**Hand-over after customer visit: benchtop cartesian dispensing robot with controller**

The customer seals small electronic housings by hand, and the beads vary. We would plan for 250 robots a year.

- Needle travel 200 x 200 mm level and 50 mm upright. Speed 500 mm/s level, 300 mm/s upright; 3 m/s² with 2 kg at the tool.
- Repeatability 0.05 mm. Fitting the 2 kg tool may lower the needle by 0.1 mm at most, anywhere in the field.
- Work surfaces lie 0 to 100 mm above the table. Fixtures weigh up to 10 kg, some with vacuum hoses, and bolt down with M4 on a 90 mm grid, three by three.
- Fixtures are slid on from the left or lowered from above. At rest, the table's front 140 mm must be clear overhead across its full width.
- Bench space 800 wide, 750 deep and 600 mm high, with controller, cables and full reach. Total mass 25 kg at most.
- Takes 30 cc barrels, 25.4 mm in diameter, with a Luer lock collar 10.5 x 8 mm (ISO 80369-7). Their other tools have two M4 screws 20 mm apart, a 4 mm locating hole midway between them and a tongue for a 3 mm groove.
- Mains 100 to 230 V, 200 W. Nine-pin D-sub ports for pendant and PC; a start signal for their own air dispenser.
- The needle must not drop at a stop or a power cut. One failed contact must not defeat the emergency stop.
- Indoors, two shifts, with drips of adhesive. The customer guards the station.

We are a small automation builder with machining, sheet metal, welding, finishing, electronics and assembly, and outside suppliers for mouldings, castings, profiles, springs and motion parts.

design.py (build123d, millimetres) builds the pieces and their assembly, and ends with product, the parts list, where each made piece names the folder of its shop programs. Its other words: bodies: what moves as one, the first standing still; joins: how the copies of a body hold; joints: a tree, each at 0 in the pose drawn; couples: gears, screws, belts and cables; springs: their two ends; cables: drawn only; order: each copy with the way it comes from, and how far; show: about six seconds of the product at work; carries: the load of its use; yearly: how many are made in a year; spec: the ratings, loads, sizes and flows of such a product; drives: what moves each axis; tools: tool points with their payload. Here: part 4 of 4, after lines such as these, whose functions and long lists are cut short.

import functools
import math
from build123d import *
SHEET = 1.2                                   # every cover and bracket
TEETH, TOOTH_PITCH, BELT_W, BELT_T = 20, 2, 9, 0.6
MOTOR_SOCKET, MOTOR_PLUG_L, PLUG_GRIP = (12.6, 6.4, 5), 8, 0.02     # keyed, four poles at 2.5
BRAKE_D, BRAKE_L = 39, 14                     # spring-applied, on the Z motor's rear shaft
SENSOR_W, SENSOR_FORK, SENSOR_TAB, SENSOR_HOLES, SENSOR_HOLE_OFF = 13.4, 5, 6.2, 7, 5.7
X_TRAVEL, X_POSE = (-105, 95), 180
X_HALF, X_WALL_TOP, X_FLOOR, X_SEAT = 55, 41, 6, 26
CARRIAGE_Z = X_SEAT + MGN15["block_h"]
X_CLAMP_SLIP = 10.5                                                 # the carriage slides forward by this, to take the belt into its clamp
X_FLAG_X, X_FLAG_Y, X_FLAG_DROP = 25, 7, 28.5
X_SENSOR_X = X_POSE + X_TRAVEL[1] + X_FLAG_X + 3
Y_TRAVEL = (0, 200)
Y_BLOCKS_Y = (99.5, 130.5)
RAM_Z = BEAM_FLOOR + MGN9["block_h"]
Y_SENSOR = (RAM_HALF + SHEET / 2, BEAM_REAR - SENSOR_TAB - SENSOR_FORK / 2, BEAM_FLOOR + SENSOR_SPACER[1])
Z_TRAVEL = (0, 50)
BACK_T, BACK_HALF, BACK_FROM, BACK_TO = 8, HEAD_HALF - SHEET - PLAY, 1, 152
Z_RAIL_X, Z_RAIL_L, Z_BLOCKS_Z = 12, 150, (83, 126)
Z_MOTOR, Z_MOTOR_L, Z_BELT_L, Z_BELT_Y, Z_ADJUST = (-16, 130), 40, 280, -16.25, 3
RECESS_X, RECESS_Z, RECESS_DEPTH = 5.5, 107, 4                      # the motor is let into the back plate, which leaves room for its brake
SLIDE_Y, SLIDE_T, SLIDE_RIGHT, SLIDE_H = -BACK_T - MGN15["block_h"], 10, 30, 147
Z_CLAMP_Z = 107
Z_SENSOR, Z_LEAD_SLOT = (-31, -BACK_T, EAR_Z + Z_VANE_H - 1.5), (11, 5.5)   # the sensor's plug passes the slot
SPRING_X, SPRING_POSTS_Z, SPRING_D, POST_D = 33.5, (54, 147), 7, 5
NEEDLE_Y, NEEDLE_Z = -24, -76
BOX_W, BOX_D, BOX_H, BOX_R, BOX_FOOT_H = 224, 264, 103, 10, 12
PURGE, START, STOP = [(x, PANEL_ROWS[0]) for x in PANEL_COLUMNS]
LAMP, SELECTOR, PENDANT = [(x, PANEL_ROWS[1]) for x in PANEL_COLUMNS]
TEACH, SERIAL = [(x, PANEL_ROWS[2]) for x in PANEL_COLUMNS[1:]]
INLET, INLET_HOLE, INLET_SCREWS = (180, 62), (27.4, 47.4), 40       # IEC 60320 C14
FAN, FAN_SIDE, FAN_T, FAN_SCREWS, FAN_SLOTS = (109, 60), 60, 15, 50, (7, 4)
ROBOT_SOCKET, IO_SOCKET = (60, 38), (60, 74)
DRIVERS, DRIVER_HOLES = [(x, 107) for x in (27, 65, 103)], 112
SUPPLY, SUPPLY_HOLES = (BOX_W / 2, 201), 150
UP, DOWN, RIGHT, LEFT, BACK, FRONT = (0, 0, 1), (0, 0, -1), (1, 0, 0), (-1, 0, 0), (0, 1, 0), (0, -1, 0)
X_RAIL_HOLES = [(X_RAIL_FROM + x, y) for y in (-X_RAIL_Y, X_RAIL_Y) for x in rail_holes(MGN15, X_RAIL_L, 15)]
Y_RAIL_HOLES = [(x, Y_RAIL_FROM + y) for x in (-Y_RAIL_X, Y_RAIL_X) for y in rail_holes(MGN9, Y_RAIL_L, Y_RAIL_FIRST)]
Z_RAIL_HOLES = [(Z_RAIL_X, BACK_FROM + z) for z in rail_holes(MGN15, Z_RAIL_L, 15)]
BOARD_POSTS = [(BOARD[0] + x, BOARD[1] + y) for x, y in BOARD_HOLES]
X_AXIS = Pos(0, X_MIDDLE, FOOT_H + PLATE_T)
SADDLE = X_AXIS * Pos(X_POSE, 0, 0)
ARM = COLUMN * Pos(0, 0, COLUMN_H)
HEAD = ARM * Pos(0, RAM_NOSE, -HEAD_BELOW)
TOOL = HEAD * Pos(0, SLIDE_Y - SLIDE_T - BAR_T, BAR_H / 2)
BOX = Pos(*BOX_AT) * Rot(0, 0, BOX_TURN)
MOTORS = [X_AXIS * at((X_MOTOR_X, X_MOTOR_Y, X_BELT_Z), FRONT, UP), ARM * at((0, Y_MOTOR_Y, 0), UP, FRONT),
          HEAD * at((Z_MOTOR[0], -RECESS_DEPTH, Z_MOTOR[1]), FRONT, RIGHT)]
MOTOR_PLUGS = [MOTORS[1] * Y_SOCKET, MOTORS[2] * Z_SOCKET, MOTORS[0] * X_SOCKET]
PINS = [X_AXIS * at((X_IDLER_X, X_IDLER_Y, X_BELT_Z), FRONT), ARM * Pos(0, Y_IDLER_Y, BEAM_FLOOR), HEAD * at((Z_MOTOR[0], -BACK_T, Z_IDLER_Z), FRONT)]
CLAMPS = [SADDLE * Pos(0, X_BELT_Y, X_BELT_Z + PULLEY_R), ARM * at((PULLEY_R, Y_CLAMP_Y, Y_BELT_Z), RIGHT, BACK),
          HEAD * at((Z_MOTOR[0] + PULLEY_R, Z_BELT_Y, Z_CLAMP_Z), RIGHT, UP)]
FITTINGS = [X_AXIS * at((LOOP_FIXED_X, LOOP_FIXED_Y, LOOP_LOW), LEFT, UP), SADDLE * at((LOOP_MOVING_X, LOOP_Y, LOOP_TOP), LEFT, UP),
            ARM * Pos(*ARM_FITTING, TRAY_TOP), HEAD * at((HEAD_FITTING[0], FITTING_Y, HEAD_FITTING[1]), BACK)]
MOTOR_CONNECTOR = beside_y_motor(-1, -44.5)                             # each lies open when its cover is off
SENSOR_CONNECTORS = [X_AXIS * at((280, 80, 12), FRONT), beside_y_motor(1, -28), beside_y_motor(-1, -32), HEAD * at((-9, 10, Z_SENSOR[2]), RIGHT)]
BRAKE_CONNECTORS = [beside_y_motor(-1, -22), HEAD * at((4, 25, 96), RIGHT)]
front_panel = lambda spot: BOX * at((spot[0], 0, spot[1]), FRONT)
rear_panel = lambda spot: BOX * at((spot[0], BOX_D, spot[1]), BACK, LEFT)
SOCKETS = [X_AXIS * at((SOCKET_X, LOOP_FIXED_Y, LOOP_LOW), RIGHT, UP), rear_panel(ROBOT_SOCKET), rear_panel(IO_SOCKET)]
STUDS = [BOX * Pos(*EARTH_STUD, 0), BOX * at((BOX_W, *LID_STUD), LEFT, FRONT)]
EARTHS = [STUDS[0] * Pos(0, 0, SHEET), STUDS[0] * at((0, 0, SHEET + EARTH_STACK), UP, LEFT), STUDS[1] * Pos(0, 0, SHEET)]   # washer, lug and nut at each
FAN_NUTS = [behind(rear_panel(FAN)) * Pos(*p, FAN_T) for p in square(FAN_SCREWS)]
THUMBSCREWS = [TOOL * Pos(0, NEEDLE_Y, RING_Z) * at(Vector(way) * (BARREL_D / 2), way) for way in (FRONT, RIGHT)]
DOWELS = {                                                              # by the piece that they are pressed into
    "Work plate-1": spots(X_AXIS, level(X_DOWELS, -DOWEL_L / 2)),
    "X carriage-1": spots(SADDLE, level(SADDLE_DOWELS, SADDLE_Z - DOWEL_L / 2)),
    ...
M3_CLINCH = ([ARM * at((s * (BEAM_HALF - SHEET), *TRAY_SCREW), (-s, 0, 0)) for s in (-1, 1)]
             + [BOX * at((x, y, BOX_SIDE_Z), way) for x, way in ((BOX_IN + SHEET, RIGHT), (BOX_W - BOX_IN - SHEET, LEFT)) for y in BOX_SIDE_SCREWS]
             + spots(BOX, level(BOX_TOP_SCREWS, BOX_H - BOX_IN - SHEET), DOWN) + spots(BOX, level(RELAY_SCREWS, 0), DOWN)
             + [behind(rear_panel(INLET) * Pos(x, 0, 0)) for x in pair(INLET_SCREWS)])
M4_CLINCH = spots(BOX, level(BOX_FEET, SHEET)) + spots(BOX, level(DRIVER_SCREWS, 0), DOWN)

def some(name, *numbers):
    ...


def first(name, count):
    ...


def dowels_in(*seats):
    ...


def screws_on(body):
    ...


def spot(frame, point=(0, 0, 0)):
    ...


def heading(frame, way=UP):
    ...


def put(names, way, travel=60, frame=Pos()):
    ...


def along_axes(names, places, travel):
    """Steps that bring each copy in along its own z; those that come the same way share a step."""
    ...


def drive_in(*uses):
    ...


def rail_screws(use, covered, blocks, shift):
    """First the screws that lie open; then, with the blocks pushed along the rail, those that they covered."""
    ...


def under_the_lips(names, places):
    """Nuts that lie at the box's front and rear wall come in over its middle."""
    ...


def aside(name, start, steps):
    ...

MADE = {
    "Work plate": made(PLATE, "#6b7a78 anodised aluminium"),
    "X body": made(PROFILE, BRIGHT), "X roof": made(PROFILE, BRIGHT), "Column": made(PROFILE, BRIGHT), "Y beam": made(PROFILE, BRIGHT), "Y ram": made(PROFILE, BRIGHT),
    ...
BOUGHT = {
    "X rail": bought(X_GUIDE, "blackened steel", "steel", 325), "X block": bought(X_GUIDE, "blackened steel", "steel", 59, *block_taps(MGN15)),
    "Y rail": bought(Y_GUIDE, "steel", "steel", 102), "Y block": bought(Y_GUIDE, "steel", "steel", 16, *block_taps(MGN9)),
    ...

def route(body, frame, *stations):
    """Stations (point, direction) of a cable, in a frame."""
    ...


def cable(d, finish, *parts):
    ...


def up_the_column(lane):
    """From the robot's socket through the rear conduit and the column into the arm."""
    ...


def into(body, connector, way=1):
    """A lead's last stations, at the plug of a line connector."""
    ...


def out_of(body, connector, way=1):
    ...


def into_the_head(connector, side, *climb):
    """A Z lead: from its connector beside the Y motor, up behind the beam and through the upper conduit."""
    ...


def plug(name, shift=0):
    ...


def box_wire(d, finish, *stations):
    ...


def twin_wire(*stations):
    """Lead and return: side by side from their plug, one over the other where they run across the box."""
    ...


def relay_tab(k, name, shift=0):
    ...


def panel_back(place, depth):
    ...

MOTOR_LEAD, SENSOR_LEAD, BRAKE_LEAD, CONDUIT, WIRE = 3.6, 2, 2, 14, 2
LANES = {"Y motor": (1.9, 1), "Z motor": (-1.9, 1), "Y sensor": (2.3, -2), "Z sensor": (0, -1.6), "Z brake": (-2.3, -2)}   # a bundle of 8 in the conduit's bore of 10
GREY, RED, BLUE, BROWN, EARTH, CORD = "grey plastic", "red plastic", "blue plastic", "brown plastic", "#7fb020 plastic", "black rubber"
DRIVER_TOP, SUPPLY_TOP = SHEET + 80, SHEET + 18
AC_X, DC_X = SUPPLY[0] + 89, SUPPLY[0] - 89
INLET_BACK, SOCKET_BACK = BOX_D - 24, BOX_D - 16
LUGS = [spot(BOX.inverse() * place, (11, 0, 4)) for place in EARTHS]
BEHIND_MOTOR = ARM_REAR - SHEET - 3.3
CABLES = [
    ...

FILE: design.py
    cable(SENSOR_LEAD, GREY, out_of("base", SENSOR_CONNECTORS[0]),
          route("base", X_AXIS, ((280, 36, 13), FRONT), ((290, 27, 13), RIGHT), ((X_SENSOR_X + SENSOR_HOLE_OFF, X_FLAG_Y + SENSOR_W / 2, X_FLOOR + 1.5), FRONT))),
    cable(MOTOR_LEAD, GREY, up_the_column(LANES["Y motor"]), route("column", MOTOR_PLUGS[0], ((0, 0, MOTOR_PLUG_L), DOWN))),
    *[cable(d, GREY, up_the_column(LANES[name]), into("column", connector))
      for name, d, connector in (("Y sensor", SENSOR_LEAD, SENSOR_CONNECTORS[1]), ("Z motor", MOTOR_LEAD, MOTOR_CONNECTOR),
                                 ("Z sensor", SENSOR_LEAD, SENSOR_CONNECTORS[2]), ("Z brake", BRAKE_LEAD, BRAKE_CONNECTORS[0]))],
    cable(SENSOR_LEAD, GREY, out_of("column", SENSOR_CONNECTORS[1]),
          route("column", ARM, ((32.3, 149, -28), BACK), ((24, BEHIND_MOTOR, -28), LEFT), ((0, BEHIND_MOTOR, -20), LEFT), ((-10, BEHIND_MOTOR, -10), UP), ((-10, BEHIND_MOTOR, 12), UP),
                ((0, BEHIND_MOTOR, Y_SENSOR[2] + 1.5), RIGHT), ((Y_SENSOR[0] - SENSOR_W / 2, BEHIND_MOTOR, Y_SENSOR[2] + 1.5), RIGHT))),
    cable(MOTOR_LEAD, GREY, into_the_head(MOTOR_CONNECTOR, 2, ((-32.3, 143, -44.5), BACK), ((-23, BEHIND_MOTOR, -35), (0.7, 0, 0.7)),
                                          ((-15, BEHIND_MOTOR, -12), UP), ((-15, BEHIND_MOTOR, 12), UP)),
          route("head", HEAD, ((27, 28, 119), (0.2, -0.7, 0.7))), route("head", MOTOR_PLUGS[1], ((0, 0, MOTOR_PLUG_L), DOWN))),
    cable(SENSOR_LEAD, GREY, into_the_head(SENSOR_CONNECTORS[2], -1, ((-32.3, 147, -32), BACK), ((-26, BEHIND_MOTOR, -24), (0.5, 0, 0.85)),
                                           ((-19, BEHIND_MOTOR, -4), UP), ((-19, BEHIND_MOTOR, 12), UP)),
          route("head", HEAD, ((25, 24, 104), (0, -1, -0.5))), into("head", SENSOR_CONNECTORS[3], -1)),
    cable(SENSOR_LEAD, GREY, out_of("head", SENSOR_CONNECTORS[3], -1), route("head", HEAD, ((Z_SENSOR[0], 1, Z_SENSOR[2]), FRONT), (Z_SENSOR, FRONT))),
    cable(BRAKE_LEAD, GREY, into_the_head(BRAKE_CONNECTORS[0], -3.2, ((-32.3, 147, -22), BACK), ((-28, BEHIND_MOTOR, -13), (0.4, 0, 0.9)),
                                          ((-22, BEHIND_MOTOR, 0), UP), ((-22, BEHIND_MOTOR, 12), UP)),
          route("head", HEAD, ((22, 33, 104), (0.3, -0.6, -0.75))), into("head", BRAKE_CONNECTORS[1], -1)[1:]),
    cable(BRAKE_LEAD, GREY, out_of("head", BRAKE_CONNECTORS[1], -1),
          route("head", HEAD, ((-16, 34, 98), (0, 1, 0.3)), ((Z_MOTOR[0], Z_MOTOR_L - RECESS_DEPTH + BRAKE_L / 2, Z_MOTOR[1] - BRAKE_D / 2), UP))),

    box_wire(WIRE, BROWN, ((INLET[0] + 7, INLET_BACK, INLET[1] + 10), FRONT), ((AC_X, SUPPLY[1] - 10, SUPPLY_TOP), DOWN)),
    box_wire(WIRE, BLUE, ((INLET[0] - 7, INLET_BACK, INLET[1] + 10), FRONT), ((AC_X, SUPPLY[1], SUPPLY_TOP), DOWN)),
    box_wire(WIRE, EARTH, ((INLET[0], INLET_BACK, INLET[1] - 14), FRONT), ((INLET[0] + 2, INLET_BACK - 8, 38), DOWN), (LUGS[0], DOWN)),
    box_wire(WIRE, EARTH, (LUGS[1], UP), ((168, 229, 34), FRONT), ((186, 216, 36), RIGHT), ((AC_X, SUPPLY[1] + 12, SUPPLY_TOP), DOWN)),
    box_wire(WIRE, EARTH, (LUGS[1], UP), ((158, 238, 60), UP), ((165, 205, 92), FRONT), ((190, 180, 88), RIGHT), ((202, 202, 72), BACK), (LUGS[2], RIGHT)),   # slack to lift the lid
    box_wire(WIRE, RED, ((DC_X, SUPPLY[1] - 14, SUPPLY_TOP), UP), ((6.5, 165, 50), FRONT), ((6.5, 50, 56), FRONT), (relay_tab(0, "feed"), DOWN)),
    box_wire(3.5, GREY, ((DC_X, SUPPLY[1] + 6, SUPPLY_TOP), UP), ((50, 195, 44), RIGHT), ((125, 172, 44), (1, -0.4, 0)), (plug("power")[0], DOWN)),
    *[box_wire(WIRE, RED, (relay_tab(1, "load"), UP), ((108, 42, 78), (-1, 0.2, 0.7)), ((x - 6, 62, 92), BACK), ((x - 6, 108, 94), BACK), ((x - 6, y + 12, SHEET + 84), DOWN)) for x, y in DRIVERS],
    *[box_wire(WIRE, "black plastic", ((DC_X, SUPPLY[1] - 4, SUPPLY_TOP), UP), ((x - 9, 170, 88), (0, -0.7, 0.7)), ((x - 9, 134, 94), FRONT), ((x - 9, y + 17, SHEET + 84), DOWN)) for x, y in DRIVERS],
    *[box_wire(MOTOR_LEAD, GREY, ((x - 6, y + 40, DRIVER_TOP), BACK), ((ROBOT_SOCKET[0] + 4 * (k - 1), SOCKET_BACK, ROBOT_SOCKET[1] + 1), BACK)) for k, (x, y) in enumerate(DRIVERS)],
    *[box_wire(3, GREY, plug(axis), ((130, 96 - 6 * k, 86), (-1, 0, 0.7)), ((x + 4, 90 - 6 * k, 95), LEFT), ((x - 6, 90 - 6 * k, SHEET + 84), DOWN)) for k, (axis, (x, _)) in enumerate(zip("XYZ", DRIVERS))],
    box_wire(3.5, GREY, plug("home"), ((120, 185, 60), (-1, 1, 0)), ((ROBOT_SOCKET[0], SOCKET_BACK, ROBOT_SOCKET[1] - 4), BACK)),
    box_wire(3.5, GREY, plug("I/O"), ((150, 208, 42), (-1, 0.5, 0)), ((85, 222, 74), LEFT), ((IO_SOCKET[0], SOCKET_BACK, IO_SOCKET[1]), BACK)),
    *twin_wire(plug("fan"), ((150, 195, 58), BACK), ((FAN[0] + 25, BOX_D - SHEET - FAN_T, FAN[1] - 19), BACK)),
    *twin_wire(plug("brake"), ((170, 190, 66), (-1, 0.8, 0)), ((ROBOT_SOCKET[0], SOCKET_BACK, ROBOT_SOCKET[1] + 5), BACK)),
    *[wire for side in (-1, 1) for wire in twin_wire(plug("stop", 2 * side), ((198 + 3 * side, 120, 70), FRONT), panel_back((STOP[0] + 5 * side, STOP[1]), 42))],
    *twin_wire(plug("relay", -2), ((188, 100, 50), FRONT), ((150, 42, 68), LEFT), ((70, 42, 70), LEFT), (relay_tab(0, "coil"), DOWN)),
    *twin_wire(plug("relay", 2), ((194, 100, 50), FRONT), ((150, 38, 62), LEFT), ((114, 38, 64), LEFT), (relay_tab(1, "coil"), DOWN)),
    box_wire(1.2, BLUE, plug("relay"), ((184, 100, 46), FRONT), ((150, 45, 64), LEFT), ((76, 45, 64), LEFT), (relay_tab(0, "mirror", -3), DOWN)),   # the mirror contacts, in series
    box_wire(1.2, BLUE, (relay_tab(0, "mirror", 3), UP), ((82, 41, 58), RIGHT), (relay_tab(1, "mirror", -3), DOWN)),
    box_wire(1.2, BLUE, plug("relay"), ((198, 100, 46), FRONT), ((150, 36, 58), LEFT), (relay_tab(1, "mirror", 3), DOWN)),
    *twin_wire(plug("panel", -6), ((132, 43, 46), LEFT), ((98, 22, 50), LEFT), panel_back(LAMP, 12)),
    *twin_wire(plug("panel", -2), ((110, 52, 78), LEFT), panel_back(PURGE, 26)),
    *twin_wire(plug("panel", 2), ((152, 54, 60), (-0.5, 0, 1)), panel_back(START, 26)),
    *twin_wire(plug("panel", 6), ((156, 38, 27), (-1, -1, 0)), panel_back(TEACH, 16)),
    box_wire(3, GREY, plug("selector", -2), ((165, 44, 42), LEFT), panel_back((SELECTOR[0], SELECTOR[1] - 3), 26)),   # eight BCD lines, and their common
    box_wire(1.2, "black plastic", plug("selector", 8), ((163, 48, 49), LEFT), panel_back((SELECTOR[0], SELECTOR[1] + 4), 26)),
    box_wire(3, GREY, plug("pendant"), panel_back(PENDANT, 10)),
    box_wire(3, GREY, plug("serial"), ((207, 66, 36), FRONT), panel_back(SERIAL, 10)),
]


def motor_with_pulley(axis, k, pulley_copy, *brake):
    return aside(f"{axis} drive", [f"{axis} motor-1", f"{axis} motor rotor-1", *brake], [put(pulley_copy, UP, 30, MOTORS[k]), *drive_in(f"{axis} pulley")])


def open_clamp(axis, k, jaw):
    """Pad, jaw and screws go on their carrier on the bench, two turns open; the screws are drawn tight once the belt lies in the jaw."""
    return [put(f"Belt pad-{k + 1}", DOWN, 6, CLAMPS[k]), put(jaw, DOWN, 6, CLAMPS[k]), *drive_in(f"{axis} clamp")]


def bearing(n):
    return [f"Bearing inner ring-{n}", f"Bearing outer ring-{n}"]


def idler_on_its_pin(k):
    n, frame = k + 1, PINS[k]
    return [put(f"Idler pin-{n}", UP, 20, frame),
            aside(f"idler {n}", f"Idler-{n}", [put(bearing(2 * k + 1), DOWN, 10, frame), put(f"Bearing spacer-{n}", UP, 14, frame), put(bearing(2 * k + 2), UP, 10, frame)]),
            put(f"@idler {n}", UP, 20, frame), put(f"E-clip-{n}", LEFT, 10, frame)]


def through_a_panel(name, nut_name, place, depth=18):
    return [put(name, UP, depth + 15, place), put(nut_name, DOWN, depth, place)]


def earthed(k):
    return [put(f"{name}-{k + 1}", UP, 20, EARTHS[k]) for name in ("Toothed washer", "Earth lug", "Earth nut")]


def snapped_in(name, place):
    return put(name, UP, 35, front_panel(place))


M3_NUTS, M4_NUTS = first("Clinch nut M3", len(M3_CLINCH)), first("Clinch nut M4", len(M4_CLINCH))
KNOB_COPIES = ["Front thumbscrew-1", "Side thumbscrew-1"]
ORDER = [
    {"put": ["Work plate-1"]}, put(first("Rubber foot", 4), DOWN, 20), *drive_in("plate feet"), put(dowels_in("Work plate-1"), UP, 20),
    put("X body-1", UP), *drive_in("X body"),
    put(["X rail-1", *some("X block", 1, 2)], UP), put(["X rail-2", *some("X block", 3, 4)], UP),
    *rail_screws("X rails", [abs(x - X_POSE) < 46 for x, _ in X_RAIL_HOLES], first("X block", 4), [100, 0, 0]),
    aside("X motor seat", "X end plate-1", [put("X motor bracket-1", RIGHT), *drive_in("bracket to end plate"), put(some("X buffer", 3, 4), LEFT, 15), put("Cable sleeve-1", LEFT, 20)]),
    put("@X motor seat", RIGHT, 90), *drive_in("X end plate", "bracket to work plate"),
    motor_with_pulley("X", 0, "Pulley-1"), put("@X drive", BACK), *drive_in("X motor"), put("Motor plug-3", UP, 15, MOTOR_PLUGS[2]),
    aside("X tensioner", "X idler base-1", idler_on_its_pin(0)), put("@X tensioner", UP), put("Home sensor-1", UP), *drive_in("X sensor"),
    aside("X cap", "X end cap-1", [put(first("Buffer spacer", 2), RIGHT, 15), put(first("X buffer", 2), RIGHT, 15)]), put("@X cap", LEFT), *drive_in("X end cap"),
    {"put": ["X belt-1"], "in_place": "threaded"},
    aside("X table", "X carriage-1", [put("X flag-1", DOWN, 20), *drive_in("X flag"), put(dowels_in("X carriage-1"), UP, 20), *open_clamp("X", 0, "Y belt jaw-2")]),
    {"put": ["@X table"], "path": [[0, X_CLAMP_SLIP, 0], [0, 0, 60]]}, *drive_in("X blocks", "X draw", "X locks"),
    put("X roof-1", UP), *drive_in("roof left", "roof right"), put("Cover post-1", UP), *drive_in("cover post"),
    aside("socket", "Socket bracket-1", [*through_a_panel("Conduit fitting-1", "Locknut M20-1", FITTINGS[0]), *through_a_panel("Round socket-1", "Locknut M20-5", SOCKETS[0])]),
    put("@socket", BACK), *drive_in("socket bracket"), put("Sensor connector-1", UP),
    aside("X housing", "X motor cover-1", [put("X cover end-1", RIGHT, 20)]), put("@X housing", UP, 90), *drive_in("X cover"),

    aside("column", "Column-1", [put(dowels_in("Column-1")[:2], DOWN, 20), put(dowels_in("Column-1")[2:], UP, 20), put(first("Grommet", 2), BACK, 15), put("Saddle-1", DOWN), *drive_in("column foot"),
                                 put("Loop bracket-1", BACK), *drive_in("loop bracket")]),
    put("@column", UP), *drive_in("saddle"), *through_a_panel("Conduit fitting-2", "Locknut M20-2", FITTINGS[1]), put("Y beam-1", UP), *drive_in("column top"),
    put(["Y rail-1", *some("Y block", 1, 2)], UP), put(["Y rail-2", *some("Y block", 3, 4)], UP),
    *rail_screws("Y rails", [y > Y_BLOCKS_Y[0] - 18 for _, y in Y_RAIL_HOLES], first("Y block", 4), [0, -100, 0]),
    motor_with_pulley("Y", 1, "Pulley-2"), put("@Y drive", DOWN), *drive_in("Y motor"), put("Motor plug-1", UP, 15, MOTOR_PLUGS[0]),
    aside("Y tensioner", "Y idler base-1", idler_on_its_pin(1)), put("@Y tensioner", UP), put(first("Sensor spacer", 2), UP), put("Home sensor-2", UP), *drive_in("Y sensor"),
    {"put": ["Y belt-1"], "in_place": "threaded"},
    aside("ram", "Y ram-1", [put(dowels_in("Y ram-1"), FRONT, 20), *open_clamp("Y", 1, "Y belt jaw-1"), put("Y flag-1", RIGHT, 20), *drive_in("Y flag")]),
    put("@ram", UP), *drive_in("Y front blocks", "Y rear blocks", "Y outer blocks"),
    aside("Y front", "Y front plate-1", [put(some("Buffer", 1, 2), BACK, 15), put(some("Buffer", 3, 4), FRONT, 15)]), put("@Y front", FRONT), *drive_in("Y front plate", "Y draw", "Y locks"),
    aside("tray", "Arm tray-1", [*along_axes(first("Clinch nut M3", 2), M3_CLINCH[:2], 10), *through_a_panel("Conduit fitting-3", "Locknut M20-3", FITTINGS[2])]),
    put("@tray", BACK, 130), *drive_in("tray"), put(["Motor connector-1", "Sensor connector-3", "Brake connector-1"], LEFT, 20), put("Sensor connector-2", RIGHT, 20),
    put("Arm cover-1", UP, 120), *drive_in("arm cover"),

    aside("Z frame", "Z back plate-1", [put(dowels_in("Z back plate-1"), FRONT, 20), put("Z stop-1", FRONT), *drive_in("Z stop"), put("Buffer-5", DOWN, 15), put("Buffer-6", UP, 15),
                                        put("Spring post-2", FRONT, 20), *idler_on_its_pin(2)]),
    put("@Z frame", FRONT), *drive_in("back plate"),
    motor_with_pulley("Z", 2, "Z pulley-1", "Z brake-1"), put("@Z drive", BACK), {"put": ["Z belt-1"], "in_place": "threaded"}, *drive_in("Z motor"),
    put("Head bracket-1", BACK), *drive_in("head bracket"), *through_a_panel("Conduit fitting-4", "Locknut M20-4", FITTINGS[3]), put("Motor plug-2", UP, 15, MOTOR_PLUGS[1]),
    put(["Z rail-1", *first("Z block", 2)], FRONT), *rail_screws("Z rail", [z > Z_BLOCKS_Z[0] for _, z in Z_RAIL_HOLES], first("Z block", 2), [0, 0, -60]),
    put("Home sensor-3", FRONT), *drive_in("Z sensor"), put(["Sensor connector-4", "Brake connector-2"], LEFT),
    aside("Z slide", "Z slide-1", [put(dowels_in("Z slide-1"), FRONT, 20), put("Spring post-1", BACK, 20), put("Z flag-1", LEFT, 20), *drive_in("Z flag")]), put("@Z slide", FRONT), *drive_in("Z blocks"),
    put("Belt pad-3", FRONT), put("Belt jaw-1", FRONT), *drive_in("Z clamp"), put("Balance spring-1", RIGHT, 30),
    aside("tool bar", "Tool bar-1", [put(dowels_in("Tool bar-1"), FRONT, 20)]), put("@tool bar", FRONT), *drive_in("tool bar"),
    aside("head cover", "Head cover-1", [put("Head cap-1", UP, 90)]), put("@head cover", UP, 170), *drive_in("head cover"),
    aside("holder", "Holder plate-1", [put("Holder ring-1", FRONT), *drive_in("holder ring"), put("Holder rest-1", DOWN), *drive_in("holder rest")]), put("@holder", FRONT), *drive_in("holder"),
    aside("syringe", "Syringe barrel-1", [put("Syringe piston-1", UP, 100), put("Dispensing tip-1", DOWN, 20)]), put("@syringe", UP, 130), *along_axes(KNOB_COPIES, THUMBSCREWS, 20),

    aside("control box", "Box chassis-1", [
        *along_axes(M3_NUTS[12:], M3_CLINCH[12:], 25), *along_axes(M4_NUTS[4:], M4_CLINCH[4:], 10),
        *under_the_lips(M3_NUTS[2:12] + M4_NUTS[:4], M3_CLINCH[2:12] + M4_CLINCH[:4]),
        put([*first("Standoff", len(BOARD_POSTS)), "Earth stud-1"], DOWN, 20), put(first("Box foot", 4), DOWN, 20), *drive_in("box feet"),
        *earthed(0), *earthed(1), put(first("Stop relay", 2), UP, 110), *drive_in("relay"),
        *through_a_panel("Round socket-2", "Locknut M20-6", SOCKETS[1]), *through_a_panel("IO socket-1", "Locknut M20-7", SOCKETS[2]),
        put("Mains inlet-1", UP, 40, rear_panel(INLET)), *drive_in("inlet"), put("Fan-1", DOWN, 30, rear_panel(FAN)), *drive_in("fan"), *along_axes(first("Fan nut", 4), FAN_NUTS, 12),
        *through_a_panel(["Purge button-1", "Purge lens-1"], "Button nut-1", front_panel(PURGE), 30), *through_a_panel(["Start button-1", "Start lens-1"], "Button nut-2", front_panel(START), 30),
        *through_a_panel(["Stop button-1", "Stop knob-1"], "Stop nut-1", front_panel(STOP), 45),
        snapped_in("Power lamp-1", LAMP), snapped_in("Program selector-1", SELECTOR), snapped_in(["Teach switch-1", "Teach rocker-1"], TEACH),
        *[put([f"D-sub socket-{n}", f"D-sub insert-{n}"], BACK, 60, BOX) for n in (1, 2)], put(first("Jack screw", 4), FRONT, 15, BOX),
        put("Power supply-1", UP, 110), *drive_in("supply"), put(first("Stepper driver", 3), UP, 110), *drive_in("drivers"),
        put("Motion board-1", UP, 110), *drive_in("board"), put("Inrush limiter-1", UP, 60)]),
    aside("lid", "Box lid-1", [put("Earth stud-2", DOWN, 20, STUDS[1]), *earthed(2)]),
    put("@control box", UP, 120), put("@lid", UP, 120), *drive_in("lid"), put("Round plug-2", UP, 20, SOCKETS[1]), put("Round plug-1", UP, 20, SOCKETS[0]),
]

PULLEY_COPIES, JAW_COPIES = ("Pulley-1", "Pulley-2", "Z pulley-1"), ("Y belt jaw-2", "Y belt jaw-1", "Belt jaw-1")
CARRIERS, DEGREES_PER_MM = ("base", "column", "head"), 360 / (TEETH * TOOTH_PITCH)
on_pin = lambda k: [f"Idler pin-{k + 1}", f"E-clip-{k + 1}", f"Bearing spacer-{k + 1}", *some("Bearing inner ring", 2 * k + 1, 2 * k + 2), f"Home sensor-{k + 1}"]

product = {
    "name": "Benchtop cantilever dispensing robot",
    "yearly": 250,
    "pieces": {**{name: {"folder": name.lower().replace(" ", "_"), **words} for name, words in MADE.items()}, **BOUGHT},
    "bodies": {
        "base": [],
        "column": [*first("X block", 4), "X carriage-1", "X flag-1", "Y belt jaw-2", "Belt pad-1", "Saddle-1", "Loop bracket-1", *dowels_in("X carriage-1", "Column-1"), "Column-1", *first("Grommet", 2),
                   "Y beam-1", "Y front plate-1", "Y idler base-1", *first("Y rail", 2), "Y motor-1", "Motor plug-1", "Y belt-1", *on_pin(1), *first("Sensor spacer", 2), *first("Buffer", 4),
                   "Arm tray-1", "Arm cover-1", *first("Clinch nut M3", 2), *some("Conduit fitting", 2, 3), *some("Locknut M20", 2, 3),
                   "Motor connector-1", *some("Sensor connector", 2, 3), "Brake connector-1", *screws_on("column")],
        "head": [*first("Y block", 4), "Y ram-1", "Y flag-1", "Y belt jaw-1", "Belt pad-2", "Z back plate-1", *dowels_in("Y ram-1", "Z back plate-1"), "Z rail-1", "Z motor-1", "Z brake-1",
                 "Motor plug-2", "Z belt-1", *on_pin(2), "Z stop-1", *some("Buffer", 5, 6), "Spring post-2", "Balance spring-1", "Head bracket-1", "Head cover-1", "Head cap-1",
                 "Conduit fitting-4", "Locknut M20-4", "Sensor connector-4", "Brake connector-2", *screws_on("head")],
        "slide": [*first("Z block", 2), "Z slide-1", "Z flag-1", "Belt jaw-1", "Belt pad-3", "Spring post-1", "Tool bar-1", *dowels_in("Z slide-1", "Tool bar-1"),
                  "Holder plate-1", "Holder ring-1", "Holder rest-1", *KNOB_COPIES, "Syringe barrel-1", "Syringe piston-1", "Dispensing tip-1", *screws_on("slide")],
        **{f"{axis} rotor": [f"{axis} motor rotor-1", PULLEY_COPIES[k], *screws_on(f"{axis} rotor")] for k, axis in enumerate("XYZ")},
        **{f"{axis} idler": [f"Idler-{k + 1}", *some("Bearing outer ring", 2 * k + 1, 2 * k + 2)] for k, axis in enumerate("XYZ")},
    },
    "joins": [
        ["X cover end-1", "X motor cover-1", "weld"], ["Head cap-1", "Head cover-1", "weld"],   # TIG, ground flush before the powder
        *[[name, seat, "press"] for seat in DOWELS for name in dowels_in(seat)],
        *[[f"Bearing outer ring-{n + 1}", f"Idler-{n // 2 + 1}", "press"] for n in range(6)],
        *[[name, "Arm tray-1" if n < 2 else "Box chassis-1", "press"] for n, name in enumerate(M3_NUTS)],
        *[[name, "Box chassis-1", "press"] for name in (*M4_NUTS, *first("Standoff", len(BOARD_POSTS)), "Earth stud-1")], ["Earth stud-2", "Box lid-1", "press"],
        *[[name, "Box chassis-1", "snap"] for name in ("Power lamp-1", "Program selector-1", "Teach switch-1")],
        *[[name, "Column-1", "snap"] for name in first("Grommet", 2)],
        ["Cable sleeve-1", "X end plate-1", "press"], *[[f"Motor plug-{n}", f"{axis} motor-1", "press"] for n, axis in enumerate("YZX", 1)],
        *[["Inrush limiter-1", name, "press"] for name in first("Stop relay", 2)],   # its push-on terminals
        ["Syringe piston-1", "Syringe barrel-1", "press"],              # its lip grips the bore, and a separate dispenser's air slides it down
        ["Dispensing tip-1", "Syringe barrel-1", "press"],              # a 6% Luer cone, drawn tight and held by half a turn of the collar's thread
    ],
    "joints": [
        {"name": "X", "type": "slide", "on": "base", "moves": "column", "at": spot(SADDLE, (0, 0, CARRIAGE_Z)), "axis": RIGHT, "range": X_TRAVEL},
        {"name": "Y", "type": "slide", "on": "column", "moves": "head", "at": spot(ARM, (0, sum(Y_BLOCKS_Y) / 2, RAM_Z)), "axis": FRONT, "range": Y_TRAVEL},
        {"name": "Z", "type": "slide", "on": "head", "moves": "slide", "at": spot(HEAD, (Z_RAIL_X, SLIDE_Y, Z_CLAMP_Z)), "axis": DOWN, "range": Z_TRAVEL},
        *[{"name": f"{axis} {wheel}", "type": "hinge", "on": CARRIERS[k], "moves": f"{axis} {wheel}", "at": spot(places[k]), "axis": heading(places[k])}
          for k, axis in enumerate("XYZ") for wheel, places in (("rotor", MOTORS), ("idler", PINS))],
    ],
    "couples": [
        *[{"follows": f"{axis} rotor", "drive": axis, "ratio": -DEGREES_PER_MM, "between": [PULLEY_COPIES[k], JAW_COPIES[k]], "belt": f"{axis} belt-1"} for k, axis in enumerate("XYZ")],
        *[{"follows": f"{axis} idler", "drive": f"{axis} rotor", "between": [f"Idler-{k + 1}", PULLEY_COPIES[k]], "belt": f"{axis} belt-1"} for k, axis in enumerate("XYZ")],
    ],
    # The X and Y drivers are set to 2 A, so that a stalled axis presses with under 140 N. At 3 m/s2 with the payload, X needs 41 N, Y 24 and Z 31.
    "drives": [{"joint": axis, "by": [f"{axis} motor-1", f"{axis} motor rotor-1"], "rated": rated, "peak": peak, "speed": speed, "brake": axis == "Z"}
               for axis, rated, peak, speed in (("X", 70, 137, 500), ("Y", 55, 102, 500), ("Z", 55, 86, 300))],
    # The tool point is the needle's end. With the ram right out, the full payload brings it about 0.2 nearer to the plate, 0.07 of it the plate's own bending;
    # that repeats, and is taught with the path.
    "tools": [{"on": "Tool bar-1", "at": spot(TOOL, (0, NEEDLE_Y, NEEDLE_Z)), "payload_kg": 2}],
    "carries": [{"on": ["Tool bar-1"], "newtons": 20}, {"on": ["Work plate-1"], "newtons": 100}],
    # With the motors off the brake holds 50 N at the belt, twice the 25 N of slide and payload. The spring, with its initial tension, takes 4 to 10 N of that.
    "springs": [{"copy": "Balance spring-1", "from": ["head", spot(HEAD, (SPRING_X, (SLIDE_Y - BACK_T) / 2, SPRING_POSTS_Z[1] - POST_D / 2))],
                 "to": ["slide", spot(HEAD, (SPRING_X, (SLIDE_Y - BACK_T) / 2, SPRING_POSTS_Z[0] + POST_D / 2))]}],
    "cables": CABLES,
    "order": ORDER,
    "show": [
        {"move": {"X": -80, "Y": 30}, "seconds": 0.8}, {"move": {"Z": 50}, "seconds": 0.5},
        {"move": {"Y": 180}, "seconds": 0.9, "steady": True}, {"move": {"X": 80}, "seconds": 1, "steady": True},
        {"move": {"Y": 30}, "seconds": 0.9, "steady": True}, {"move": {"X": -80}, "seconds": 1, "steady": True},
        {"move": {"Z": 0}, "seconds": 0.4}, {"move": {"X": 0, "Y": 0}, "seconds": 0.7},
    ],
    "spec": {"grams": 19000, "volts": 230, "watts": 200},
}
